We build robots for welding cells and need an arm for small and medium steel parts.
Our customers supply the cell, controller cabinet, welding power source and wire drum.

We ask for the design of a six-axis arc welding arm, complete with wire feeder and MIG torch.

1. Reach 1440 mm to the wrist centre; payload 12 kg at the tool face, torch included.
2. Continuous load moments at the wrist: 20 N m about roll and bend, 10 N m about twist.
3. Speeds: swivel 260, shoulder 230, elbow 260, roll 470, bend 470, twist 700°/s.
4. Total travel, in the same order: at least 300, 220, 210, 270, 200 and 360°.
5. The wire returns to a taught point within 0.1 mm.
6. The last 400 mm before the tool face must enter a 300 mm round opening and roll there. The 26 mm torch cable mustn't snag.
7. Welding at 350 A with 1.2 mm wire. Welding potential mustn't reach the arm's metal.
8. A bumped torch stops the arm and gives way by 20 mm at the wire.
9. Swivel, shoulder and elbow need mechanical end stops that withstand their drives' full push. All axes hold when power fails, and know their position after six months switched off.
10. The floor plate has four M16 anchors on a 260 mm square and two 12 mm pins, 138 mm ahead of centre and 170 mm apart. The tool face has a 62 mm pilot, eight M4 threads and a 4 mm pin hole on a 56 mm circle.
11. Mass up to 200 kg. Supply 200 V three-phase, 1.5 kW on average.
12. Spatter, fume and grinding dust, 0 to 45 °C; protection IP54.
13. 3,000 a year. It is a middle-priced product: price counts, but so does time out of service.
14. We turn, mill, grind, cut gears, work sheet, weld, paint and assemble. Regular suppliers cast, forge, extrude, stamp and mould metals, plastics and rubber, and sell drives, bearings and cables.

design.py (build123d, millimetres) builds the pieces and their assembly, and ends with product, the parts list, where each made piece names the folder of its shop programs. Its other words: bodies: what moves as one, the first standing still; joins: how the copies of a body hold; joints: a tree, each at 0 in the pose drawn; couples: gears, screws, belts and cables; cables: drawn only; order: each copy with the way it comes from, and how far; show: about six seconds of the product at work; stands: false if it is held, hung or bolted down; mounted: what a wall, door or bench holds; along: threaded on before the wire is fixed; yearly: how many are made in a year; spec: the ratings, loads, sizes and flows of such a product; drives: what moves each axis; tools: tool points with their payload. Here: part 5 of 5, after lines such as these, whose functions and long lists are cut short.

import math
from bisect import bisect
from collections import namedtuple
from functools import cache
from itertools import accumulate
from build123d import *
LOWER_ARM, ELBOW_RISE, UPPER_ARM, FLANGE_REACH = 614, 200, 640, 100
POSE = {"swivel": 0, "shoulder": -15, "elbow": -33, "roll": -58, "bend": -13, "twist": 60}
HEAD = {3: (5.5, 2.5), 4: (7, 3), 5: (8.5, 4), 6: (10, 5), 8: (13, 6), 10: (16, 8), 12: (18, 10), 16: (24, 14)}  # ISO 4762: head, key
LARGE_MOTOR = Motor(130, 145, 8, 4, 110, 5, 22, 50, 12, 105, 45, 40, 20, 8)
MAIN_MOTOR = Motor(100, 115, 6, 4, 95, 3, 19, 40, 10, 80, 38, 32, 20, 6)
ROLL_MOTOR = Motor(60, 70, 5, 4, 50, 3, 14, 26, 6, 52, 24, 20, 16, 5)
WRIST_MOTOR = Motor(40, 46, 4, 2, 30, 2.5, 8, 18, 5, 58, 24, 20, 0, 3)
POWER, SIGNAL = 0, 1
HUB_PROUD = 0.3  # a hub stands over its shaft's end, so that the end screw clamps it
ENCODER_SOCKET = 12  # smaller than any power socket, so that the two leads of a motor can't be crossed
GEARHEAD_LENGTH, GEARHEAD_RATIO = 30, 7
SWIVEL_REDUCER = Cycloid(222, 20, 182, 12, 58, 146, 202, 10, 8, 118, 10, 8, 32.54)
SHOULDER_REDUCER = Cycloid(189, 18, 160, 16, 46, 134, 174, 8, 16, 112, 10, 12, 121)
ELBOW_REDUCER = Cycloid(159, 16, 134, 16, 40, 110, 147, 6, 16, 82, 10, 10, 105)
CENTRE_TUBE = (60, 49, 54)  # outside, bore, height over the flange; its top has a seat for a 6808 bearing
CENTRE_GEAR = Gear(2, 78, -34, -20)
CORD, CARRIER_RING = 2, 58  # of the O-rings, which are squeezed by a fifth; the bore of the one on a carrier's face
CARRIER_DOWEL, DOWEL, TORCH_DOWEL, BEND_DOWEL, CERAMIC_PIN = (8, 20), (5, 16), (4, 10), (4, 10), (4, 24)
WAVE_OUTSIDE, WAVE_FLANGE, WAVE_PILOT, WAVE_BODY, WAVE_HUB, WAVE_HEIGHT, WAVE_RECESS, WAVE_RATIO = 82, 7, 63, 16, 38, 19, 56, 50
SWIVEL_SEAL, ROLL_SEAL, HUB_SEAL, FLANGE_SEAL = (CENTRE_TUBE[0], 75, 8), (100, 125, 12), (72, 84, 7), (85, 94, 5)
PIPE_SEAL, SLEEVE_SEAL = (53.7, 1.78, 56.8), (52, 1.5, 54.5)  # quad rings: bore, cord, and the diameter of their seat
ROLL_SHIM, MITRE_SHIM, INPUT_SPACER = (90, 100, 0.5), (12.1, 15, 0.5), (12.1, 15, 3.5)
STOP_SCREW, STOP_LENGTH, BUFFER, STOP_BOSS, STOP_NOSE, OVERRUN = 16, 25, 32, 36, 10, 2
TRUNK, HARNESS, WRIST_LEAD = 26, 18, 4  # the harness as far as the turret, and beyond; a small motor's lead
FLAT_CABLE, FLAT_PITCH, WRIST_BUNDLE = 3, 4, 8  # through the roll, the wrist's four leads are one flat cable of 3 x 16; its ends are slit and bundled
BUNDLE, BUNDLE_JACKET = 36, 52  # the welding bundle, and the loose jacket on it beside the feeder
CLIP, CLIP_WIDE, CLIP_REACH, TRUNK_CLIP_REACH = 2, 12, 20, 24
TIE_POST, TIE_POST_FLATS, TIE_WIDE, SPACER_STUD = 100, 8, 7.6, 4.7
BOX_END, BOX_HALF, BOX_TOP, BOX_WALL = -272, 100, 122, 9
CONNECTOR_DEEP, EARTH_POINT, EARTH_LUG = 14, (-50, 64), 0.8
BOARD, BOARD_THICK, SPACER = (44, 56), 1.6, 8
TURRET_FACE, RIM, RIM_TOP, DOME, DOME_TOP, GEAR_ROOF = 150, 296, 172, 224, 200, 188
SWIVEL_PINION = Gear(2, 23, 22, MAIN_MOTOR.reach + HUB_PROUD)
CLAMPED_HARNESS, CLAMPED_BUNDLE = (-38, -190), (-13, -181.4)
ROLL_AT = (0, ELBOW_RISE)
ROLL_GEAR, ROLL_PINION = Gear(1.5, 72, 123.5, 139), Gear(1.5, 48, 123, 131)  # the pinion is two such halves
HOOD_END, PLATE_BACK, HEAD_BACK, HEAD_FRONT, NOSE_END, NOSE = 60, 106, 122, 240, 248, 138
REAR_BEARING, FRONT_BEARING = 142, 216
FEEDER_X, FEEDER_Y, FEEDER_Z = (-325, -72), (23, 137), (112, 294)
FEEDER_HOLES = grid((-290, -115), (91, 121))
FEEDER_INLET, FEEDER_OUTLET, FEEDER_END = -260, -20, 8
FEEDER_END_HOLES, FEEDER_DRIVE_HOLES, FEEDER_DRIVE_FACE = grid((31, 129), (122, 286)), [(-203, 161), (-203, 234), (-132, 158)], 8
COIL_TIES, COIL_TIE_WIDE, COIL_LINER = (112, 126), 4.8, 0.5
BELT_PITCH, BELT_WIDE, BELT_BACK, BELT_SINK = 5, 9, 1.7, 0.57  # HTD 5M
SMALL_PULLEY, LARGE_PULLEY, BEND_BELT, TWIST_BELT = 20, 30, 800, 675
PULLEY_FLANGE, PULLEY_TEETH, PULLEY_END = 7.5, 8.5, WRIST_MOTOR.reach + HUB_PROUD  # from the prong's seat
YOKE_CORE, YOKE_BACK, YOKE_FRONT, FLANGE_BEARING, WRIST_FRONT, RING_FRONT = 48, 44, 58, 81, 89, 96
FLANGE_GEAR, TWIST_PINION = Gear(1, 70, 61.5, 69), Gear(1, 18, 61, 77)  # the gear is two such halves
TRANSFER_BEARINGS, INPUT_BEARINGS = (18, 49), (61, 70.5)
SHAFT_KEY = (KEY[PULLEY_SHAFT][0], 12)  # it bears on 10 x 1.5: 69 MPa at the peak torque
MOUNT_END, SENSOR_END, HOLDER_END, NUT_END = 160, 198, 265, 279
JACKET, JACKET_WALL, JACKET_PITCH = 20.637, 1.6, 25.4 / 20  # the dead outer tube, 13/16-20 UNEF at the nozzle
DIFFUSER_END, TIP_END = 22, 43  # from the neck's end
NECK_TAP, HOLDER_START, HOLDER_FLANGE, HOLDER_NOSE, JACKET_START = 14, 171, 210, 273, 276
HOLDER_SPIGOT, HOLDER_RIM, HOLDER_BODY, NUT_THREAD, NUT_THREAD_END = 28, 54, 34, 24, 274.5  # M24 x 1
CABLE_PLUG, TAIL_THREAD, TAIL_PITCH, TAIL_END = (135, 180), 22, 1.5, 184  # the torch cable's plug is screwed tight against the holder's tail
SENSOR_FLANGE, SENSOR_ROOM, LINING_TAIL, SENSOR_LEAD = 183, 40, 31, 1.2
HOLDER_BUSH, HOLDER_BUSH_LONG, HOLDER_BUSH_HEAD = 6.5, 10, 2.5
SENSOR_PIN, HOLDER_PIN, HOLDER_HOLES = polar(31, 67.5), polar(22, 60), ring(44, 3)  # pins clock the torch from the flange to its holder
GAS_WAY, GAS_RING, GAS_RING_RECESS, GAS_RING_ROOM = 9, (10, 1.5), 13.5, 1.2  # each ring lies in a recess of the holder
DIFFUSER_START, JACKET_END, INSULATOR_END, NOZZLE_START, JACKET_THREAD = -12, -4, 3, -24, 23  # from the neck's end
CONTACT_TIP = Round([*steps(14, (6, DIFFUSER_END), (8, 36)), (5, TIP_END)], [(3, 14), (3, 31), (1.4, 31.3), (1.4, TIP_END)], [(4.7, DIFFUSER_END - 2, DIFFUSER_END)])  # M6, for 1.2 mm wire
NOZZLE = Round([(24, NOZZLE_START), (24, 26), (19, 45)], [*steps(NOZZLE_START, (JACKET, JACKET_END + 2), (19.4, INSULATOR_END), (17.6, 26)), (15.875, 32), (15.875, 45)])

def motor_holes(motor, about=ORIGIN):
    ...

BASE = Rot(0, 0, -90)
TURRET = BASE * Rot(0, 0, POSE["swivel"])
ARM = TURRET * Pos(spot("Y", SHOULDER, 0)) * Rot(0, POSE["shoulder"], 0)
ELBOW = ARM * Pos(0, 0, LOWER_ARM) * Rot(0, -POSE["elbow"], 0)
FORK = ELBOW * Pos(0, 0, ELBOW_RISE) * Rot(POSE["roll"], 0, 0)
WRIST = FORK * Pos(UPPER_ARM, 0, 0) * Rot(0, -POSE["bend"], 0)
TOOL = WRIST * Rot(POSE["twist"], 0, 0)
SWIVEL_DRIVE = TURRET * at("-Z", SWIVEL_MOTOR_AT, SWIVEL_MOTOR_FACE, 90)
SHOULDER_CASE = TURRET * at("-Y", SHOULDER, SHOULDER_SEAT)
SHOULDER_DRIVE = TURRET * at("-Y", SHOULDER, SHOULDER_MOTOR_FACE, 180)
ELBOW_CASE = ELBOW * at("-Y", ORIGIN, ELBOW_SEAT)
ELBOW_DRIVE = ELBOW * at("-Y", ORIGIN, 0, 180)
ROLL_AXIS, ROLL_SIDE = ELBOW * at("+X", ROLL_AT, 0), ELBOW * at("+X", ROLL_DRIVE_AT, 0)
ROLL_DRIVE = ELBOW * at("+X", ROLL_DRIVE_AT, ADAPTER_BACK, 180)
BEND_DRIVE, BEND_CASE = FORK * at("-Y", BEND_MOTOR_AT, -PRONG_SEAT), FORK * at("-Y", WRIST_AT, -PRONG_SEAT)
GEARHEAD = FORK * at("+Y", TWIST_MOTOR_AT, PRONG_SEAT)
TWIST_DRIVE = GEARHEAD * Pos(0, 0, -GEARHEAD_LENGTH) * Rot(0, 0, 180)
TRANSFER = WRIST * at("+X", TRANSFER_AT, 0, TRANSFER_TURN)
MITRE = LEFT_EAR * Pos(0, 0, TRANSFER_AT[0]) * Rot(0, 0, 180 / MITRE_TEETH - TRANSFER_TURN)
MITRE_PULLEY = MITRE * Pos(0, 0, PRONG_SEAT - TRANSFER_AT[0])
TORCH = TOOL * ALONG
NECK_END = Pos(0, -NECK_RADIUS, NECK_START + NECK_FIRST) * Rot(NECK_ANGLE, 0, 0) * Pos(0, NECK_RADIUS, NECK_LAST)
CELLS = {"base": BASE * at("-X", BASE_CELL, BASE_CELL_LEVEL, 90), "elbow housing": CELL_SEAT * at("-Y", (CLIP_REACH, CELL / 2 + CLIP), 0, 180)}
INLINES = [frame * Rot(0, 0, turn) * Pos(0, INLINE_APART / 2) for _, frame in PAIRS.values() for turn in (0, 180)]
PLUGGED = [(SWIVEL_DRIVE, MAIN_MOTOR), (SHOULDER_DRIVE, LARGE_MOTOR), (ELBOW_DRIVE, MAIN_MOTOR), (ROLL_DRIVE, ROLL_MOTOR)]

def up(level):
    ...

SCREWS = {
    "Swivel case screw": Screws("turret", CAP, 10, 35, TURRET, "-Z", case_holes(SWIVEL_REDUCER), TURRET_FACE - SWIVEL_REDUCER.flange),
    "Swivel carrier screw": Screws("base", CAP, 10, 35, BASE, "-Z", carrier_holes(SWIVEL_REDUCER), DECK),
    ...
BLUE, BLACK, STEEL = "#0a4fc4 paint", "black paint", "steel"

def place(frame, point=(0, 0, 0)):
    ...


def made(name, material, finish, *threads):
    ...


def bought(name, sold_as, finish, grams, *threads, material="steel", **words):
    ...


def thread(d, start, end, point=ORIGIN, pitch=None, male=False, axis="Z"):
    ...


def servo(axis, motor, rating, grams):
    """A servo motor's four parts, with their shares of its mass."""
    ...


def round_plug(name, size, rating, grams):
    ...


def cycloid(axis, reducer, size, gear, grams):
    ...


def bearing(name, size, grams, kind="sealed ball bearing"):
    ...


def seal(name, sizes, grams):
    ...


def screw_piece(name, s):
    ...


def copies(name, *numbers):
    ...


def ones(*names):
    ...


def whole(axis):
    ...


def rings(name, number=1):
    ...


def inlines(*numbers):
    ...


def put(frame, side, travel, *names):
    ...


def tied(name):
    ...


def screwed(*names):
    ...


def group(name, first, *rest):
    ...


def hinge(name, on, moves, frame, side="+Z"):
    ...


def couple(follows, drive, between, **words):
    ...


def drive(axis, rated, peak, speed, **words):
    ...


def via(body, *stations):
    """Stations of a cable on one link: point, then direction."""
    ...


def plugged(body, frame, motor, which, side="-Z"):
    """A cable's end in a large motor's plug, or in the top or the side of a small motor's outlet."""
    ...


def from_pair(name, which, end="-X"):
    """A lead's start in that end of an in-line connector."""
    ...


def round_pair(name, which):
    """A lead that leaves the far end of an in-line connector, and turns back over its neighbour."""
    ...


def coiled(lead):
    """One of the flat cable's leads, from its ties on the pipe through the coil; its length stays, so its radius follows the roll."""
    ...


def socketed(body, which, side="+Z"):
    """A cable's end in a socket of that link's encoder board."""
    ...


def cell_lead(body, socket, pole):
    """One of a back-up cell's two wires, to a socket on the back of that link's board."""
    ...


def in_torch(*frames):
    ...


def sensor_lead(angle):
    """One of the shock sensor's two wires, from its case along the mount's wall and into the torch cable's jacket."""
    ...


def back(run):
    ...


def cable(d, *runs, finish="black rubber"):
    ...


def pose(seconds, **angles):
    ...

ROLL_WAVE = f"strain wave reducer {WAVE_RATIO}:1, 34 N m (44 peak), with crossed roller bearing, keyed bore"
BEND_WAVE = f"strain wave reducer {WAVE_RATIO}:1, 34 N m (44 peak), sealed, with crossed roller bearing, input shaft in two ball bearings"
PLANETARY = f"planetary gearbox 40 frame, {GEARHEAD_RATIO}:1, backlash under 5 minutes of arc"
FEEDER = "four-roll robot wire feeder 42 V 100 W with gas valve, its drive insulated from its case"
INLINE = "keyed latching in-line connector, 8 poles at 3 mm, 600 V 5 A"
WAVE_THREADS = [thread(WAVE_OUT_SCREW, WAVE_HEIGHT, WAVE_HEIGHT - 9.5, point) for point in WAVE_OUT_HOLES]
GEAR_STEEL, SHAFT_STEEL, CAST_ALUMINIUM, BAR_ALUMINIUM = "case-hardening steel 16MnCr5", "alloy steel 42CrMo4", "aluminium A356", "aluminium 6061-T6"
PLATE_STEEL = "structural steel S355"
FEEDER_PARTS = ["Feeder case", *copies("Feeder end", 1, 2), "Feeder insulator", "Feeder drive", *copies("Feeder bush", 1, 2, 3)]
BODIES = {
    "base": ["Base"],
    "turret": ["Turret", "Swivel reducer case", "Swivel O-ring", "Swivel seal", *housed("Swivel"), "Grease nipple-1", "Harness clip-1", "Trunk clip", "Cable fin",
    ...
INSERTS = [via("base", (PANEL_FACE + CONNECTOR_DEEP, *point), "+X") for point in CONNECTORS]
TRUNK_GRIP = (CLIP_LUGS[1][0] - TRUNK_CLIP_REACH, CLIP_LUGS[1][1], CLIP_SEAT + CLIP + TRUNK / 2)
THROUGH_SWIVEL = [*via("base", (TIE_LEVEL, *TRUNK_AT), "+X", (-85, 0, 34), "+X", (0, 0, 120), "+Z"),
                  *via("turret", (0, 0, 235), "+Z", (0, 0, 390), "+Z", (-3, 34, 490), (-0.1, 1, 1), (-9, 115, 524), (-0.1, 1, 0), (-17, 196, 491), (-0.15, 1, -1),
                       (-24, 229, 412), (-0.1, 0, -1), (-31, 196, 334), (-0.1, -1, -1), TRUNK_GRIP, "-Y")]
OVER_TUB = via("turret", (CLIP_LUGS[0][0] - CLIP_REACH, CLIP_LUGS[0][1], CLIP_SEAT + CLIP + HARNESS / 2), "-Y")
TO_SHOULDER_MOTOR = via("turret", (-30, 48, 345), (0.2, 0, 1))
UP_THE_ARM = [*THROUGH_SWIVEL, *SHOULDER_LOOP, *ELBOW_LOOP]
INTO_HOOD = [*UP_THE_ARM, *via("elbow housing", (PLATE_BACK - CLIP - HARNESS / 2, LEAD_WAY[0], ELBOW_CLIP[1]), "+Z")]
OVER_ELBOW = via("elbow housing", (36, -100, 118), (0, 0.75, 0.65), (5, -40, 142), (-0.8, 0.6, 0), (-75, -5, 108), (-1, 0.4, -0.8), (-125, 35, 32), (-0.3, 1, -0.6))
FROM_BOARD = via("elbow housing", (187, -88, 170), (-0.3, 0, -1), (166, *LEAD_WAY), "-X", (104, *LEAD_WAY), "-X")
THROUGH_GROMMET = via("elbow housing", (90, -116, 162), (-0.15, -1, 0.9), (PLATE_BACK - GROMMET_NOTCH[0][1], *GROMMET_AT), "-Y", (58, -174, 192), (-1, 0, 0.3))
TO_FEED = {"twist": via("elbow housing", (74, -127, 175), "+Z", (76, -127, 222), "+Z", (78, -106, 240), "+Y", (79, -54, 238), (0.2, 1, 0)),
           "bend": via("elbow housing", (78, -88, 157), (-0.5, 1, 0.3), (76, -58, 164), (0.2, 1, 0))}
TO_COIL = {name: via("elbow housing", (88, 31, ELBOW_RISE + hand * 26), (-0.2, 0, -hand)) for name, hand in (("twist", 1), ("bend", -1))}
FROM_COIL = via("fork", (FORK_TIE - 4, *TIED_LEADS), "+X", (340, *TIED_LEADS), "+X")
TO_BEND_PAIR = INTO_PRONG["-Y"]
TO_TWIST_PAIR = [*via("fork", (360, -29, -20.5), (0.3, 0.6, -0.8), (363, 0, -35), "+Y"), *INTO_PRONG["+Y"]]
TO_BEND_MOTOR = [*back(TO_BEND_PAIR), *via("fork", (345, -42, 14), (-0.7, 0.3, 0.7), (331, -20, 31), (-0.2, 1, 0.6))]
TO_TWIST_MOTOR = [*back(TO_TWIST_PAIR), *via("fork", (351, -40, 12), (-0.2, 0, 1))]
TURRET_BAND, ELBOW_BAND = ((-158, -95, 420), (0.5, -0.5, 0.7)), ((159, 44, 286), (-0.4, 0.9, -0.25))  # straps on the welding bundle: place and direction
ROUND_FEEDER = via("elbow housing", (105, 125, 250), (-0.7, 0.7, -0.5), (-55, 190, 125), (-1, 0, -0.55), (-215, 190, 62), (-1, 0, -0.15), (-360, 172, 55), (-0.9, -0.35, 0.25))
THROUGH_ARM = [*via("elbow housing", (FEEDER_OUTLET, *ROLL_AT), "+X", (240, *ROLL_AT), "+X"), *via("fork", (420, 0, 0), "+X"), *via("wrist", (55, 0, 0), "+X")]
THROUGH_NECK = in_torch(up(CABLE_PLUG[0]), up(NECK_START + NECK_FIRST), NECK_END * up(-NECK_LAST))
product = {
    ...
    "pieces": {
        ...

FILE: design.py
        **made("Guide pipe", BAR_ALUMINIUM, "dark grey paint"),
        **made("Pipe bush", "acetal (POM)", "white plastic"),
        **made("Pipe flange", "phenolic laminate", "#30343c plastic"),
        **made("Side lid", "aluminium A380", BLUE),
        **made("Feeder bracket", PLATE_STEEL, BLACK),
        **made("Roll shaft", SHAFT_STEEL, BLUE),
        **made("Roll gear", SHAFT_STEEL, STEEL),
        **made("Fork", CAST_ALUMINIUM, BLUE),
        **made("Right cover", "aluminium A380", BLUE),
        **made("Left cover", "aluminium A380", BLUE),
        **made("Motor plate", "mild steel S235", "zinc steel"),
        **made("Motor pulley", BAR_ALUMINIUM, "aluminium"),
        **made("Pulley disc", "steel DC01", "zinc steel"),
        **made("Wrist pulley", "aluminium 7075-T6", "aluminium"),
        **made("Wrist body", CAST_ALUMINIUM, BLUE),
        **made("Trunnion", SHAFT_STEEL, STEEL),
        **made("Bend ring", SHAFT_STEEL, "blackened steel"),
        **made("Mitre input", SHAFT_STEEL, STEEL),
        **made("Transfer shaft", SHAFT_STEEL, STEEL),
        **made("Twist pinion", GEAR_STEEL, STEEL),
        **made("Twist gear", SHAFT_STEEL, STEEL),
        **made("Wrist head", BAR_ALUMINIUM, BLUE),
        **made("Clamp ring", BAR_ALUMINIUM, BLUE),
        **made("Tool flange", SHAFT_STEEL, "blackened steel"),
        **made("Torch mount", BAR_ALUMINIUM, "#23262e paint"),
        **made("Holder insulator", "phenolic laminate", "#30343c plastic"),
        **made("Neck holder", "brass C360", "brass", thread(NUT_THREAD, HOLDER_END, HOLDER_NOSE, pitch=1, male=True),
               thread(TAIL_THREAD, HOLDER_START, TAIL_END - 3, pitch=TAIL_PITCH, male=True)),
        **made("Holder sleeve", "phenolic laminate", "#30343c plastic"),
        **made("Neck nut", "phenolic laminate", "#c9ccd0 plastic", thread(NUT_THREAD, HOLDER_END, NUT_THREAD_END, pitch=1)),
        **made("Torch neck", "copper", "copper", {"male": False, "d": 10, "pitch": 1, "from": place(NECK_END), "to": place(NECK_END, (0, 0, -NECK_TAP))}),
        **made("Neck jacket", "brass C260", "nickel",
               {"male": True, "d": JACKET, "pitch": JACKET_PITCH, "from": place(NECK_END, (0, 0, JACKET_END)), "to": place(NECK_END, (0, 0, JACKET_END - JACKET_THREAD))}),
        **made("Gas diffuser", "brass C360", "brass", thread(10, DIFFUSER_START, 0, pitch=1, male=True), thread(6, DIFFUSER_END, 12)),
        **made("Contact tip", "copper", "copper", thread(6, 14, DIFFUSER_END, male=True)),
        **made("Gas nozzle", "copper", "copper", thread(JACKET, NOZZLE_START, NOZZLE.inside[1][1], pitch=JACKET_PITCH)),
        **servo("Swivel", MAIN_MOTOR, "1500 W 4.9 N m, to 5000 rpm", 6200),
        **servo("Shoulder", LARGE_MOTOR, "2600 W 8.3 N m, to 5000 rpm", 9400),
        **servo("Elbow", MAIN_MOTOR, "1500 W 4.9 N m, to 5000 rpm", 6200),
        **servo("Roll", ROLL_MOTOR, "200 W 0.64 N m, to 6000 rpm", 1400),
        **servo("Bend", WRIST_MOTOR, "150 W 0.48 N m, to 6000 rpm", 800),
        **servo("Twist", WRIST_MOTOR, "150 W 0.48 N m, to 6000 rpm", 800),
        **cycloid("Swivel", SWIVEL_REDUCER, "50C hollow", "centre gear", (6400, 8200, 2200)),
        **cycloid("Shoulder", SHOULDER_REDUCER, "80N", "input gear", (3700, 5600, 400)),
        **cycloid("Elbow", ELBOW_REDUCER, "42N", "input gear", (2500, 3800, 400)),
        **bought("Roll reducer case", ROLL_WAVE, "blackened steel", 420),
        **bought("Roll flexspline", ROLL_WAVE, STEEL, 115, *WAVE_THREADS),
        **bought("Roll wave generator", ROLL_WAVE, STEEL, 110),
        **bought("Bend reducer case", BEND_WAVE, "blackened steel", 420),
        **bought("Bend flexspline", BEND_WAVE, STEEL, 115, *WAVE_THREADS),
        **bought("Bend wave generator", BEND_WAVE, STEEL, 100, thread(4, HUB_PROUD - PULLEY_END, HUB_PROUD + 10 - PULLEY_END)),
        **{name: piece for end, grams in (("front", 3), ("rear", 1)) for which in ("inner", "outer")
           for name, piece in bought(f"Bend {end} bearing {which} ring", BEND_WAVE, STEEL, grams).items()},
        **bought("Gearhead case", PLANETARY, STEEL, 170, *[thread(4, 0, -GEARHEAD_LENGTH, point) for point in motor_holes(WRIST_MOTOR)]),
        **bought("Gearhead carrier", PLANETARY, STEEL, 90, thread(3, WRIST_MOTOR.reach, WRIST_MOTOR.reach - 9)),
        **bought("Gearhead sun", PLANETARY, STEEL, 12),
        **bearing("Roll", "71918", 570, "angular contact ball bearing"),
        **bearing("Trunnion", "6810", 52),
        **bearing("Trunk", "6808", 33),
        **bearing("Input", "6901", 11),
        **bearing("Mitre", "6001", 22),
        **bearing("Pinion", "6200", 32),
        **bearing("Flange", "CRBS808", 122, "crossed roller bearing"),
        **seal("Swivel seal", SWIVEL_SEAL, 20),
        **seal("Roll seal", ROLL_SEAL, 75),
        **seal("Flange seal", FLANGE_SEAL, 10),
        **seal("Hub seal", HUB_SEAL, 15),
        **bought("Pipe seal", "quad ring {} x {} NBR".format(*PIPE_SEAL), "black rubber", 0.6, material="rubber NBR"),
        **bought("Sleeve seal", "quad ring {} x {} NBR".format(*SLEEVE_SEAL), "black rubber", 0.4, material="rubber NBR"),
        **bought("Tube plug", f"slit cable grommet for a {CENTRE_TUBE[1]} bore and a {TRUNK} cable", "black rubber", 16, material="rubber NBR"),
        **bought("Roll shim", "shim ring {} x {} x {}, in steps of 0.01".format(*ROLL_SHIM), STEEL, 6),
        **bought("Mitre shim", "shim ring {} x {} x {}, in steps of 0.02".format(*MITRE_SHIM), STEEL, 0.25),
        **bought("Input spacer", "spacer ring {} x {} x {}".format(*INPUT_SPACER), STEEL, 1.7),
        **bought("Neck sleeving", "silicone-coated glass sleeving 16 x 0.8, 4 kV, 250 C", "white rubber", 7, material="silicone"),
        **bought("Nozzle insulator", "ceramic insulating ring for a MIG nozzle, 16 x 19.2 x 7", "white plastic", 2, material="ceramic"),
        **bought("Sealing cap", "rubber-covered sealing cap 32 x 4", "black rubber", 5, material="rubber NBR"),
        **bought("Bend belt", f"toothed belt HTD {BEND_BELT}-5M-{BELT_WIDE}", "black rubber", 28, material="rubber CR"),
        **bought("Twist belt", f"toothed belt HTD {TWIST_BELT}-5M-{BELT_WIDE}", "black rubber", 24, material="rubber CR"),
        **bought("Retaining ring", "light snap ring for an 80 shaft", "blackened steel", 6, material="spring steel", flexible=True),
        **bought("Shaft key", "parallel key DIN 6885 AB {0} x {0} x {1}".format(*SHAFT_KEY), STEEL, 1.5),
        **round_plug("Motor plug", MAIN_MOTOR.socket, "6 poles, 250 V 35 A", 45),
        **round_plug("Roll motor plug", ROLL_MOTOR.socket, "6 poles, 250 V 5 A", 30),
        **round_plug("Encoder plug", ENCODER_SOCKET, "A-coded, 5 poles, 60 V 4 A", 18),
        **bought("Wrist motor socket", INLINE, "black plastic", 4, material="PA6"),
        **bought("Wrist motor plug", INLINE, "black plastic", 3, material="PA6"),
        **bought("Base connector", "modular bulkhead connector size 24B with two levers, 9 x 40 A, 24 x 16 A and earth, 400 V", "grey paint", 420, material="aluminium"),
        **bought("Signal connector", "flange socket M23, 12 poles, 160 V 7 A", "nickel", 60, material="zinc"),
        **bought("Board spacer", f"hexagon spacer M3 x {SPACER}, male and female", "brass", 1.5, thread(3, 0, -SPACER_STUD, male=True), thread(3, SPACER, 1), material="brass"),
        **bought("Tie post", f"hexagon spacer M4 x {TIE_POST}, male and female", "zinc steel", 43, thread(4, 0, -SPACER_STUD, male=True)),
        **bought("Cable tie", f"cable tie 200 x {TIE_WIDE}", "black plastic", 2, material="PA6"),
        **bought("Harness clip", f"rubber-lined cable clip DIN 3016, {HARNESS} x {CLIP_WIDE}", "zinc steel", 12),
        **bought("Trunk clip", f"rubber-lined cable clip DIN 3016, {TRUNK} x {CLIP_WIDE}", "zinc steel", 15),
        **bought("Cell clip", f"rubber-lined cable clip DIN 3016, 14 x {CLIP_WIDE}", "zinc steel", 10),
        **bought("Cell tie", f"cable tie 100 x {TIE_WIDE}", "black plastic", 1, material="PA6"),
        **bought("Back-up cell", "primary cell ER14505, 3.6 V 2.6 Ah, sleeved, with leads and a PH plug", "#7a3fa0 plastic", 19),
        **bought("Coil tie", f"low-profile cable tie 250 x {COIL_TIE_WIDE}", "black plastic", 1.5, material="PA6"),
        **bought("Coil liner", f"self-adhesive polyamide slide film, {COIL_LINER} thick", "white plastic", 15, material="PA6"),
        **bought("Lead tie", f"cable tie 300 x {TIE_WIDE}", "black plastic", 3, material="PA6"),
        **bought("Earth lug", "ring cable lug DIN 46234 4-2.5", "tin", 1, material="copper"),
        **bought("Earth lock washer", "serrated lock washer DIN 6798 A 4.3", "zinc steel", 0.3),
        **bought("Grommet", "slit slide-in rubber grommet for a 14 notch in a 2.5 wall", "black rubber", 2, material="rubber NBR"),
        **bought("Stop buffer", f"urethane sleeve {HEAD[STOP_SCREW][0]} x {BUFFER} x {STOP_SCREW}, 90 Shore A", "white rubber", 7, material="TPU"),
        **bought("Grease nipple", "grease nipple DIN 71412 A M6", "zinc steel", 3, thread(6, 0, -5.5, male=True)),
        **bought("Shock sensor", "hollow torch shock sensor 24 V, normally closed, trips at 1 degree and gives 5", "#4a4f58 paint", 500,
                 *[thread(4, SENSOR_END, SENSOR_END - 13, point) for point in HOLDER_HOLES], material="aluminium"),
        **bought("Cable plug", f"plug M{TAIL_THREAD} x {TAIL_PITCH} of a 350 A coaxial torch cable", "brass", 120,
                 thread(TAIL_THREAD, CABLE_PLUG[1], HOLDER_START, pitch=TAIL_PITCH), material="brass"),
        **bought("Holder bush", f"alumina shoulder bush for M4, {HOLDER_BUSH} x {HOLDER_BUSH_LONG}", "white plastic", 1.2, material="ceramic"),
        **bought("Holder pin", "zirconia locating pin {} f7 x {}".format(*CERAMIC_PIN), "white plastic", 1.2, material="ceramic"),
        **bought("Feeder case", FEEDER, "#1f6fc8 paint", 4300, *[thread(6, FEEDER_Z[0], FEEDER_Z[0] + 14, point) for point in FEEDER_HOLES],
                 *[thread(4, FEEDER_X[0] + FEEDER_END, FEEDER_X[1] - FEEDER_END, point, axis="X") for point in FEEDER_END_HOLES],
                 *[thread(5, FEEDER_Y[0], FEEDER_Y[0] + 10, point, axis="Y") for point in FEEDER_DRIVE_HOLES]),
        **bought("Feeder end", FEEDER, "#14161e plastic", 200, material="PC"),
        **bought("Feeder drive", FEEDER, "aluminium", 1500, material="aluminium"),
        **bought("Feeder insulator", FEEDER, "#14161e plastic", 90, material="phenolic laminate"),
        **bought("Feeder bush", FEEDER, "#14161e plastic", 1, material="phenolic laminate"),
        "Dowel": {"bought": "ISO2338 {}x{}".format(*DOWEL)},
        "Carrier dowel": {"bought": "ISO2338 {}x{}".format(*CARRIER_DOWEL)},
        "Torch dowel": {"bought": "ISO2338 {}x{}".format(*TORCH_DOWEL)},
        "Bend dowel": {"bought": "ISO2338 {}x{}".format(*BEND_DOWEL)},
        "Grease plug": {"bought": "ISO4026 M6x6"},
        "Gas O-ring": {"bought": "ORING {}x{}".format(*GAS_RING)},
        "Carrier O-ring": {"bought": f"ORING {CARRIER_RING}x{CORD}"},
        **{name: piece for name, s in SCREWS.items() for piece in screw_piece(name, s).values()},
    },
    "bodies": {body: ones(*names) + [copy for name, s in SCREWS.items() if s.body == body for copy in copies(name)] for body, names in BODIES.items()},
    "joins": [[*ones(piece, seat), "press"] for seat, pieces in {
        "Turret": ["Swivel seal"],
        "Elbow housing": ["Roll seal", *copies("Roll bearing outer ring", 1, 2), *copies("Dowel", 1, 2)],
        "Drive plate": ["Hub seal"],
        "Elbow hood": ["Motor boot", "Grommet"],
        "Swivel reducer carrier": ["Trunk bearing outer ring"],
        "Trunk bearing inner ring": ["Tube plug"],
        "Shoulder reducer carrier": ["Carrier dowel-1"],
        "Elbow reducer carrier": ["Carrier dowel-2"],
        "Base": ["Stop pin"],
        "Stop pin": ["Stop buffer-1"],
        "Elbow stop screw": ["Stop buffer-2"],
        "Shoulder stop screw": ["Stop buffer-3"],
        "Roll shaft": ["Roll bearing inner ring-1"],
        "Fork": ["Trunnion bearing outer ring", "Pipe bush"],
        "Trunnion": ["Trunnion bearing inner ring", *copies("Input bearing outer ring", 1, 2)],
        "Mitre input": copies("Input bearing inner ring", 1, 2),
        "Transfer shaft": ["Mitre bearing inner ring", "Pinion bearing inner ring", "Twist pinion"],
        "Wrist body": ["Sealing cap", "Bend dowel", "Mitre bearing outer ring", "Pinion bearing outer ring", *copies("Dowel", 3, 4)],
        "Tool flange": ["Flange bearing inner ring"],
        "Clamp ring": ["Flange seal"],
        "Torch mount": ["Torch dowel-1"],
        "Shock sensor": ["Torch dowel-2"],
    }.items() for piece in pieces] + [[*ones("Coil liner", "Roll shaft"), "glue"], [*ones("Cable tie", "Tie post"), "tie"], [*ones("Lead tie", "Fork"), "tie"],
                                      *[[tie, "Guide pipe-1", "tie"] for tie in copies("Coil tie", 1, 2)],
                                      *[[*ones("Cell tie", held), "tie"] for held in ("Tie post", "Back-up cell-1")], [*ones("Cell clip", "Back-up cell-2"), "clamp"],
                                      [*ones("Holder pin", "Neck holder"), "glue"],
                                      [*ones("Neck sleeving", "Torch neck"), "crimp"], [*ones("Neck jacket", "Neck sleeving"), "crimp"]],
    "joints": [
        hinge("swivel", "base", "turret", BASE * up(TURRET_FACE)),
        hinge("shoulder", "turret", "lower arm", SHOULDER_CASE, "-Z"),
        hinge("elbow", "lower arm", "elbow housing", ELBOW_CASE),
        hinge("roll", "elbow housing", "fork", ROLL_AXIS * up(FRONT_BEARING)),
        hinge("bend", "fork", "wrist", WRIST, "-Y"),
        hinge("twist", "wrist", "tool", TORCH * up(FLANGE_BEARING)),
        hinge("swivel gear", "turret", "swivel gear", TURRET * up(TURRET_FACE)),
        hinge("swivel rotor", "turret", "swivel rotor", SWIVEL_DRIVE, "-Z"),
        hinge("shoulder rotor", "turret", "shoulder rotor", SHOULDER_DRIVE, "-Z"),
        hinge("elbow rotor", "elbow housing", "elbow rotor", ELBOW_DRIVE),
        hinge("roll pinion", "elbow housing", "roll pinion", ROLL_SIDE * up(PLATE_BACK)),
        hinge("roll rotor", "elbow housing", "roll rotor", ROLL_DRIVE),
        hinge("bend input", "fork", "bend input", BEND_CASE),
        hinge("bend rotor", "fork", "bend rotor", BEND_DRIVE),
        hinge("twist transfer", "wrist", "twist transfer", TRANSFER * up(TRANSFER_BEARINGS[1])),
        hinge("twist input", "wrist", "twist input", MITRE_PULLEY),
        hinge("twist gearhead", "fork", "twist gearhead", GEARHEAD),
        hinge("twist rotor", "fork", "twist rotor", TWIST_DRIVE),
    ],
    "couples": [
        couple("swivel gear", "swivel", ("Swivel centre gear", "Swivel reducer carrier"), ratio=-SWIVEL_REDUCER.ratio, unit=True),
        couple("swivel rotor", "swivel gear", ("Swivel pinion", "Swivel centre gear"), ratio=-CENTRE_GEAR.teeth / SWIVEL_PINION.teeth),
        couple("shoulder rotor", "shoulder", ("Shoulder input gear", "Shoulder reducer carrier"), ratio=SHOULDER_REDUCER.ratio, unit=True),
        couple("elbow rotor", "elbow", ("Elbow input gear", "Elbow reducer carrier"), ratio=-ELBOW_REDUCER.ratio, unit=True),
        couple("roll pinion", "roll", ("Roll pinion", "Roll gear"), ratio=-ROLL_GEAR.teeth / ROLL_PINION.teeth),
        couple("roll rotor", "roll pinion", ("Roll wave generator", "Roll flexspline"), ratio=-WAVE_RATIO, unit=True),
        couple("bend input", "bend", ("Bend wave generator", "Bend flexspline"), ratio=-WAVE_RATIO, unit=True),
        couple("bend rotor", "bend input", ("Motor pulley-1", "Wrist pulley-1"), belt="Bend belt-1"),
        couple("twist transfer", "twist", ("Twist pinion", "Twist gear"), ratio=-FLANGE_GEAR.teeth / TWIST_PINION.teeth),
        couple("twist input", "twist transfer", ("Mitre input", "Transfer shaft"), ratio=-1),
        # The wrist's pulley turns by the bend as well, which the twist motor makes up; a couple has one drive only
        couple("twist gearhead", "twist input", ("Motor pulley-2", "Wrist pulley-2"), belt="Twist belt-1"),
        couple("twist rotor", "twist gearhead", ("Gearhead sun", "Gearhead carrier"), ratio=GEARHEAD_RATIO, unit=True),
    ],
    # Rated: motor torque x ratio x efficiency (0.8 cycloidal, 0.67 strain wave), or the reducer's own rating where that is less.
    # Peak: the amplifier's limit, set within what the reducer, its screws and the keys bear.
    "drives": [
        drive("Swivel", 430, 1190, 260),
        drive("Shoulder", 780, 1700, 230),
        drive("Elbow", 410, 1020, 260),
        drive("Roll", 32, 66, 470),
        drive("Bend", 24, 44, 470),
        drive("Twist", 14, 22, 700, **{"with": "bend"}),
    ],
    "tools": [{"on": "Tool flange-1", "at": place(TOOL, (FLANGE_REACH, 0, 0)), "payload_kg": 12}],
    # The controller has a cabinet of its own; its two cables plug into the base's connectors.
    # 200 V three-phase from its six amplifiers, by the large connector and the main harness, to each motor's power plug:
    #   swivel and elbow 9 A (26 peak), shoulder 16 A (34), roll 1.6 A (3.3), bend and twist 1.6 A (3); the cabinet holds their breakers.
    #   Each motor's lead has plugs of its own all the way, with six poles in use: three phases, the brake's pair, and earth to the motor's frame.
    #   The arm's own earth wire ends on the panel's screw.
    # 24 V 3.5 A from its brake outputs, in the same leads, to the six spring-closed brakes.
    # 24 V 0.5 A by the round connector to the two encoder boards; each, behind its fuse, gives 5 V 0.45 A to three encoder plugs,
    #   and passes their serial pair on to the controller.
    # 3.6 V from each board's 2.6 Ah cell, 3.4 V behind its diode, keeps the three encoders' counts: at 0.15 to 0.3 mA, for 8700 switched-off hours or more.
    # The shock sensor's 24 V loop runs in the torch cable and the welding bundle. It, the gate and the stop buttons open
    #   both channels of the controller's stop circuit, which cuts the amplifiers, drops the brakes and ends the arc.
    # 350 A of welding current, 42 V 5 A for the feeder's motor, its valve's 24 V and the gas come from the power source in the welding bundle.
    #   The feeder's drive and the torch's core are live; their insulators and bushes, the sleeve, the nut and the sleeving keep them from the arm and the hand.
    # The bundle is cut off beside the turret, and the return lead from the work is left to the cell
    "cables": [
        # the harness in its sleeve: through the hollow swivel, over the turret's wall, up the lower arm and into the elbow's hood
        cable(TRUNK, THROUGH_SWIVEL, via("turret", Vector(TRUNK_GRIP) - (0, CLIP_WIDE, 0), "-Y")),
        cable(HARNESS, INSERTS[POWER], INTO_HOOD),
        # power and brake leads
        cable(9, INSERTS[POWER], THROUGH_SWIVEL, OVER_TUB, via("turret", (-33, -95, 301), (-0.25, -1, 0.1), (-67, -122, 305), "-X"), plugged("turret", SWIVEL_DRIVE, MAIN_MOTOR, POWER)),
        cable(9, INSERTS[POWER], THROUGH_SWIVEL, TO_SHOULDER_MOTOR, via("turret", (8, 88, 418), (0.6, 0.5, 1)), plugged("turret", SHOULDER_DRIVE, LARGE_MOTOR, POWER)),
        cable(9, INSERTS[POWER], UP_THE_ARM, OVER_ELBOW, via("elbow housing", (-118, 84, 5), (0.7, 0.7, -0.25)), plugged("elbow housing", ELBOW_DRIVE, MAIN_MOTOR, POWER)),
        cable(WRIST_LEAD, INSERTS[POWER], INTO_HOOD, THROUGH_GROMMET, plugged("elbow housing", ROLL_DRIVE, ROLL_MOTOR, POWER)),
        *[cable(WRIST_LEAD, INSERTS[POWER], INTO_HOOD, run, back(from_pair(f"{name} feed", POWER))) for name, run in TO_FEED.items()],
        cable(3, INSERTS[POWER], via("base", (-248, -10, 55), (-0.2, -0.6, 1), (BOX_END + 3.4, EARTH_POINT[0] + 17, EARTH_POINT[1]), "-Y"), finish="green rubber"),
        # the boards' supply and cells, and the encoder leads
        cable(4, INSERTS[SIGNAL], via("base", (-232, -6, 91), "+Y"), socketed("base", 0, "-Z")),
        cable(4, INSERTS[SIGNAL], INTO_HOOD, back(FROM_BOARD[1:]), socketed("elbow housing", 0, "-Z")),
        *[cable(1.2, cell_lead(body, socket, pole), finish=f"{colour} rubber") for body, socket in zip(CELLS, (1, 0)) for pole, colour in ((-1, "red"), (1, "black"))],
        cable(6, socketed("base", 1), THROUGH_SWIVEL, OVER_TUB, via("turret", (-66, -120, 324), (-1, 0, 0.6)), plugged("turret", SWIVEL_DRIVE, MAIN_MOTOR, SIGNAL)),
        cable(6, socketed("base", 2), THROUGH_SWIVEL, TO_SHOULDER_MOTOR, via("turret", (8, 120, 418), (0.6, 0.8, 0.9)), plugged("turret", SHOULDER_DRIVE, LARGE_MOTOR, SIGNAL)),
        cable(6, socketed("base", 3), UP_THE_ARM, OVER_ELBOW, via("elbow housing", (-122, 114, 4), (0.6, 0.8, -0.15)), plugged("elbow housing", ELBOW_DRIVE, MAIN_MOTOR, SIGNAL)),
        cable(WRIST_LEAD, socketed("elbow housing", 1), FROM_BOARD, THROUGH_GROMMET, plugged("elbow housing", ROLL_DRIVE, ROLL_MOTOR, SIGNAL)),
        *[cable(WRIST_LEAD, socketed("elbow housing", socket), FROM_BOARD, TO_FEED[name], back(from_pair(f"{name} feed", SIGNAL))) for socket, name in enumerate(TO_FEED, 2)],
        # the wrist's flat cable: from its four connectors in the hood, coiled through the roll shaft, past its tie in the fork and into the prongs
        *[cable(FLAT_CABLE, from_pair(f"{name} feed", which, "+X"), TO_COIL[name], coiled(first + which), FROM_COIL, run, back(round_pair(name, which)))
          for name, first, run in (("twist", 0, TO_TWIST_PAIR), ("bend", 2, TO_BEND_PAIR)) for which in (POWER, SIGNAL)],
        # the wrist motors' own leads; that for power ends in a plug and the encoder's in a socket, so they can't be crossed
        *[cable(WRIST_LEAD, from_pair("bend", which), TO_BEND_MOTOR, plugged("fork", BEND_DRIVE, WRIST_MOTOR, which, "+X")) for which in (POWER, SIGNAL)],
        *[cable(WRIST_LEAD, from_pair("twist", which), TO_TWIST_MOTOR, plugged("fork", TWIST_DRIVE, WRIST_MOTOR, which, "+X")) for which in (POWER, SIGNAL)],
        # welding bundle in its sleeve: from the power source over the turret, up the lower arm, across the elbow and round the feeder
        cable(BUNDLE, via("turret", (-290, 330, 265), (0.1, -1, 0), (-235, 110, 285), (0.2, -1, 0.25), (-190, -55, 365), (0.4, -0.6, 0.7), *TURRET_BAND,
                          (-105, -125, 460), (0.8, -0.6, 0.1), (5, -190, 430), (1, -0.35, 0), (90, -198, 520), (0, 0.1, 1)),
              via("lower arm", (*CLAMPED_BUNDLE, 205), "+Z", (*CLAMPED_BUNDLE, 395), "+Z", (20, -215, 620), (0.4, -0.2, 1)),
              via("elbow housing", (135, -212, 228), (0.6, 0.2, 1), (174, -110, 295.5), "+Y", (174, -25, 295.5), "+Y", *ELBOW_BAND), ROUND_FEEDER,
              via("elbow housing", (-402, 105, 118), (0.45, -0.6, 0.65), (FEEDER_X[0], 75, 150), "+X")),
        cable(BUNDLE_JACKET, ROUND_FEEDER),
        *[cable(BUNDLE + 3, via(body, point, along, Vector(point) + Vector(along) * TIE_WIDE, along), finish="#30343c plastic")
          for body, (point, along) in (("turret", TURRET_BAND), ("elbow housing", ELBOW_BAND))],
        # torch cable: from the feeder through the hollow upper arm and wrist to its plug on the neck's holder
        cable(26, THROUGH_ARM, via("tool", (CABLE_PLUG[0], 0, 0), "+X")),
        # the shock sensor's pair runs back in its jacket, to the control pins of the feeder's socket
        *[cable(SENSOR_LEAD, sensor_lead(angle), back(THROUGH_ARM)) for angle in (-2, 2)],
        # the liner goes on through the neck to the tip, with the gas round it; the wire stands 12 out
        cable(3.2, THROUGH_NECK, in_torch(NECK_END * up(CONTACT_TIP.outside[0][1])), finish=STEEL),
        cable(1.2, THROUGH_NECK, in_torch(NECK_END * up(TIP_END + 12)), finish="copper"),
        cable(10, via("elbow housing", (FEEDER_INLET, *ROLL_AT), "-X", (-530, 10, -20), (0.05, 0.05, -1)),
              via("turret", (-510, 22, 690), (0.35, -0.1, -1), (-215, -80, 392), (0.8, -0.6, -0.4))),
    ],
    # The base is on a stand while the swivel is screwed from below. The cables go in before their clips and covers, and the grease last
    "order": [
        {"put": ["Base-1"]},
        put(BASE, "+Z", 60, "Stop pin"),
        put(BASE, "+Z", 40, "Stop buffer-1"),
        group("swivel reducer", ["Swivel reducer case", "Swivel reducer carrier", "Swivel centre gear"], put(TURRET, "+Z", 70, "Swivel O-ring")),
        group("turret", ["Turret"], put(TURRET, "-Z", 70, "Swivel seal"), put(TURRET, "-Z", 90, "@swivel reducer"),
              *screwed("Swivel case screw", "Swivel outlet screw"), put(TURRET, "+Z", 200, "Grease nipple-1")),
        put(BASE, "+Z", 120, "@turret"),
        *screwed("Swivel carrier screw"),
        put(BASE, "+Z", 200, *rings("Trunk")),
        put(BASE, "+Z", 200, "Tube plug"),
        group("swivel motor", whole("Swivel"), put(SWIVEL_DRIVE, "+Z", 60, "Swivel pinion"), *screwed("Swivel pinion screw")),
        put(TURRET, "+Z", 200, "@swivel motor"),
        *screwed("Swivel motor screw"),
        group("shoulder reducer", ["Shoulder reducer case", "Shoulder reducer carrier"], put(TURRET, "+Y", 60, "Shoulder O-ring"), put(TURRET, "-Y", 30, "Carrier dowel-1")),
        put(TURRET, "-Y", 120, "@shoulder reducer"),
        *screwed("Shoulder case screw"),
        group("shoulder motor", whole("Shoulder"), put(SHOULDER_DRIVE, "+Z", 60, "Shoulder input gear"), *screwed("Shoulder gear screw")),
        put(TURRET, "+Y", 220, "@shoulder motor"),
        put(TURRET, "+Y", 60, "Cable fin"),
        *screwed("Shoulder motor screw", "Shoulder outlet screw", "Fin screw"),

        group("lower arm", ["Lower arm"], put(ARM, "+Y", 60, *copies("Carrier O-ring", 1, 2)), *screwed("Elbow stop screw", "Shoulder stop screw"),
              put(ARM, "+Y", 40, *copies("Stop buffer", 2, 3))),
        put(ARM, "-Y", 120, "@lower arm"),
        put(ARM, "-Y", 60, "Shoulder ring"),
        *screwed("Shoulder carrier screw"),
        group("elbow reducer", ["Elbow reducer case", "Elbow reducer carrier"], put(ELBOW, "+Y", 60, "Elbow O-ring"), put(ELBOW, "-Y", 30, "Carrier dowel-2")),
        group("elbow", ["Elbow housing"], put(ELBOW, "-Y", 120, "@elbow reducer"), *screwed("Elbow case screw"), put(ELBOW, "+X", 60, *rings("Roll")),
              put(ELBOW, "+X", 40, "Roll seal"), put(ELBOW, "-X", 40, *copies("Dowel", 1, 2))),
        put(ARM, "+Y", 150, "@elbow"),
        put(ARM, "-Y", 60, "Elbow ring"),
        *screwed("Elbow carrier screw"),
        put(ARM, "-Y", 60, *copies("Grease nipple", 2, 3)),
        group("elbow motor", whole("Elbow"), put(ELBOW_DRIVE, "+Z", 60, "Elbow input gear"), *screwed("Elbow gear screw")),
        put(ELBOW, "+Y", 160, "@elbow motor"),
        *screwed("Elbow motor screw", "Elbow outlet screw"),
        group("transfer shaft", ["Transfer shaft"], put(TRANSFER, "+Z", 70, *rings("Mitre")), put(TRANSFER, "+Z", 40, *rings("Pinion")), put(TRANSFER, "+Z", 30, "Twist pinion")),
        # each split gear is set and screwed tight on the bench, in mesh with its own mate at the centres of its own housing
        group("tool flange", ["Tool flange"], put(TOOL, "-X", 50, *rings("Flange")), put(TOOL, "-X", 50, "Retaining ring"), put(TOOL, "-X", 40, "Twist gear-2"),
              put(TOOL, "-X", 40, "Twist gear-1"), *screwed("Twist gear screw")),
        group("trunnion", ["Trunnion"], put(WRIST, "-Y", 30, *rings("Trunnion")), put(WRIST, "-Y", 30, *rings("Input")), put(WRIST, "-Y", 20, "Mitre shim-1"),
              put(WRIST, "-Y", 50, "Mitre input"), put(WRIST, "+Y", 40, "Input spacer"), put(WRIST, "+Y", 40, *rings("Input", 2)), put(WRIST, "+Y", 30, "Mitre shim-2"),
              put(MITRE, "+X", 40, "Shaft key")),
        group("bend motor", whole("Bend"), put(BEND_DRIVE, "+Z", 30, "Motor plate-1"), *screwed("Bend motor screw"), put(BEND_DRIVE, "+Z", 30, "Motor pulley-1")),
        group("twist motor", ["Gearhead case", "Gearhead carrier", "Gearhead sun"], put(GEARHEAD, "-Z", 40, *whole("Twist")), put(GEARHEAD, "+Z", 30, "Motor plate-2"),
              *screwed("Twist motor screw", "Gearhead screw"), put(GEARHEAD, "+Z", 30, "Motor pulley-2")),
        # the pipe goes into the fork with its coil on it, in the open; the shaft is slid over both, and the coil's tail is led ahead of the pipe through each bore
        group("pipe", ["Guide pipe"], *[tied(tie) for tie in copies("Coil tie", 1, 2)]),
        group("roll shaft", ["Roll shaft"], put(FORK, "-X", 140, "Coil liner")),
        group("upper arm", ["Fork"], put(FORK, "-X", 60, "Pipe seal"), put(FORK, "-X", 60, "Pipe bush"), put(FORK, "-X", 60, "@pipe"), tied("Lead tie"),
              put(FORK, "-X", 230, "@roll shaft"), *screwed("Fork screw"),
              put(FORK, "+X", 150, "Wrist body"), put(FORK, "-Y", 50, "Bend dowel"), put(FORK, "+Y", 140, "Bend ring"),
              put(FORK, "-Y", 50, "Bend reducer case", "Bend flexspline", "Bend wave generator", *rings("Bend front"), *rings("Bend rear")),
              *screwed("Bend case screw", "Bend output screw"), put(FORK, "+Y", 80, "Sealing cap"), put(WRIST, "+X", 30, "Sleeve seal"),
              put(WRIST, "+X", 70, "@transfer shaft"), put(WRIST, "+X", 30, *copies("Dowel", 3, 4)), put(WRIST, "+X", 40, "Wrist head"),
              *screwed("Wrist head screw"), put(WRIST, "+X", 60, "@tool flange"), put(WRIST, "+X", 30, "Clamp ring"), *screwed("Clamp ring screw"),
              put(WRIST, "+X", 30, "Flange seal"), put(FORK, "+Y", 60, "@trunnion"), *screwed("Trunnion screw"),
              put(WRIST, "+Z", 30, *copies("Grease plug", 1, 3)), put(WRIST, "-Z", 30, *copies("Grease plug", 2, 4)),
              put(FORK, "-Y", 140, "@bend motor"), put(FORK, "+Y", 170, "@twist motor"), put(FORK, "-Y", 30, "Wrist pulley-1"), put(FORK, "+Y", 30, "Wrist pulley-2"),
              *[put(INLINES[n - 1], "+Z", 30, *inlines(n)) for n in (5, 6, 7, 8)], *screwed("Bend connector screw", "Twist connector screw"),
              put(FORK, "-Y", 30, "Bend belt"), put(FORK, "+Y", 30, "Twist belt"), put(FORK, "-Y", 20, "Pulley disc-1"), put(FORK, "+Y", 20, "Pulley disc-2"),
              *screwed("Bend plate screw", "Twist plate screw", "Bend motor pulley screw", "Bend pulley screw", "Twist motor pulley screw", "Twist pulley screw"),
              put(FORK, "-Y", 40, "Right cover"), put(FORK, "+Y", 40, "Left cover"), *screwed("Right cover screw", "Left cover screw")),
        # the shaft slides in, and screws in its end draw it the last 20 home against a sleeve on the inner ring: no force goes through the balls
        put(ELBOW, "+X", 220, "@upper arm"),
        put(ELBOW, "-X", 120, *rings("Roll", 2)),
        put(ELBOW, "-X", 100, "Roll shim"),
        put(ELBOW, "-X", 100, "Roll gear"),
        *screwed("Roll gear screw"),
        group("roll drive", ["Drive plate"], put(ELBOW, "+X", 20, "Hub seal"), put(ELBOW, "-X", 40, "Roll reducer case", "Roll flexspline"), put(ELBOW, "-X", 30, "Motor adapter"),
              *screwed("Roll case screw"), put(ELBOW, "+X", 30, "Roll pinion-1"), put(ELBOW, "+X", 30, "Roll pinion-2"), *screwed("Roll pinion screw")),
        put(ELBOW, "-X", 110, "@roll drive"),
        put(TURRET, "+Z", 60, "Harness clip-1", "Trunk clip"),
        put(ELBOW, "-X", 60, "Harness clip-2"),
        *screwed("Drive plate screw", "Turret clip screw", "Elbow clip screw"),
        *[put(ELBOW, "-X", 40, *inlines(n)) for n in (1, 2, 3, 4)],
        *screwed("Hood connector screw"),
        group("hood", ["Elbow hood"], put(ELBOW, "+X", 30, "Grommet")),
        put(ELBOW, "-X", 150, "@hood"),
        group("roll motor", whole("Roll"), put(ROLL_DRIVE, "+Z", 40, "Roll wave generator"), *screwed("Roll generator screw")),
        put(ELBOW, "-X", 70, "@roll motor"),
        *screwed("Hood screw", "Roll motor screw", "Roll outlet screw"),
        put(ELBOW, "-X", 90, "Motor boot"),
        group("pipe flange", ["Pipe flange"], put(ELBOW, "+X", 20, "Pipe seal-2")),
        put(ELBOW, "-X", 30, "@pipe flange"),
        *screwed("Pipe key screw", "Pipe screw"),
        put(ELBOW, "-Y", 50, "Encoder board-2"),
        *screwed("Elbow board screw"),
        group("cell", ["Cell clip"], put(ELBOW, "+Z", 50, "Back-up cell-2")),
        put(ELBOW, "-Y", 40, "@cell"),
        *screwed("Cell clip screw"),
        put(ELBOW, "-Y", 40, "Side lid"),
        *screwed("Lid screw"),
        *[put(frame, "+X", 30, f"Motor plug-{k}", f"Encoder plug-{k}") for k, (frame, _) in enumerate(PLUGGED[:3], 1)],
        put(ROLL_DRIVE, "+X", 30, "Roll motor plug", "Encoder plug-4"),
        put(ELBOW, "+Z", 50, "Grease nipple-4"),
        group("panel", ["Connector panel"], put(BASE, "-X", 40, "Base connector", "Signal connector"), put(BASE, "+X", 20, "Earth lock washer"),
              put(BASE, "+X", 20, "Earth lug"), *screwed("Connector screw", "Signal connector screw", "Earth screw"),
              put(BASE, "+X", 30, *copies("Board spacer", 1, 2, 3, 4)), put(BASE, "+X", 30, "Encoder board-1"), *screwed("Base board screw"),
              put(BASE, "+X", 30, "Tie post"), tied("Cable tie"), put(BASE, "+Z", 60, "Back-up cell-1"), tied("Cell tie")),
        put(BASE, "-X", 130, "@panel"),
        put(BASE, "-Z", 30, "Sole cover"),
        *screwed("Panel screw", "Sole screw"),
        put(ARM, "-Y", 40, "Cable guard"),
        put(ARM, "-Y", 60, *copies("Cable clamp", 1, 2)),
        put(ELBOW, "+Z", 60, "Cable clamp-3"),
        *screwed("Arm clamp screw", "Top clamp screw"),
        group("feeder", FEEDER_PARTS, *screwed("Feeder back screw", "Feeder front screw", "Feeder drive screw"),
              put(ELBOW, "-Z", 40, "Feeder bracket"), *screwed("Feeder screw")),
        put(ELBOW, "+Y", 200, "@feeder"),
        *screwed("Bracket screw"),
        group("mount", ["Torch mount"], put(TOOL, "-X", 20, "Torch dowel-1")),
        put(TOOL, "+X", 30, "@mount"),
        *screwed("Mount screw"),
        group("sensor", ["Shock sensor"], put(TOOL, "-X", 20, "Torch dowel-2")),
        put(TOOL, "+X", 50, "@sensor"),
        *screwed("Sensor screw"),
        put(TOOL, "+X", 90, "Holder insulator"),
        # the torch cable is drawn out through the wrist, and its plug is tightened on the holder there
        group("holder", ["Neck holder"], put(TOOL, "-X", 40, "Holder pin"), put(TOOL, "-X", 20, "Gas O-ring-1"), put(TOOL, "+X", 60, "Gas O-ring-2"), put(TOOL, "-X", 30, "Cable plug")),
        put(TOOL, "+X", 90, "@holder"),
        put(TOOL, "+X", 90, *copies("Holder bush", 1, 2, 3)),
        *screwed("Holder screw"),
        put(TOOL, "+X", 90, "Holder sleeve"),
        put(TOOL, "+X", 30, "Neck nut"),
        group("neck", ["Torch neck"], {"put": ones("Neck sleeving"), "along": "Torch neck-1"}, {"put": ones("Neck jacket"), "along": "Torch neck-1"},
              *[put(TORCH * NECK_END, "+Z", 90, name) for name in ("Nozzle insulator", "Gas diffuser", "Contact tip", "Gas nozzle")]),
        put(TOOL, "+X", 70, "@neck"),
        *screwed("Neck screw", "Pinch screw"),
    ],
    "show": [
        pose(1.3, swivel=85, shoulder=-30, elbow=10, roll=0, bend=-70, twist=0),
        pose(1.7, swivel=-90, shoulder=30, elbow=10, roll=95, bend=-50, twist=-150),
        pose(1, swivel=-35, shoulder=35, elbow=5, roll=20, bend=-35, twist=-40),
        {**pose(2.2, swivel=25, shoulder=25, elbow=-8, roll=-20, bend=-35, twist=40), "steady": True},
        pose(1.2, **POSE),
    ],
    "stands": False,
    "mounted": ["Base-1"],
    # Motor flanges, drive plate, wrist head, covers, lid, sole cover and panel are bedded in liquid sealant, and the lead ways are puttied; neither is drawn.
    "spec": {"grams": 162000, "volts": 200, "watts": 1500, "ip": 54, "mates": [["Base-1", "holes 260"], ["Tool flange-1", "PCD 56"]],
             "flows": [{"of": "shielding gas", "bar": 0.1, "in": place(TORCH, (3, 0, CABLE_PLUG[0] + 3)), "out": place(TORCH * NECK_END, (5.5, 0, TIP_END - 1)), "bore": 2}]},
}
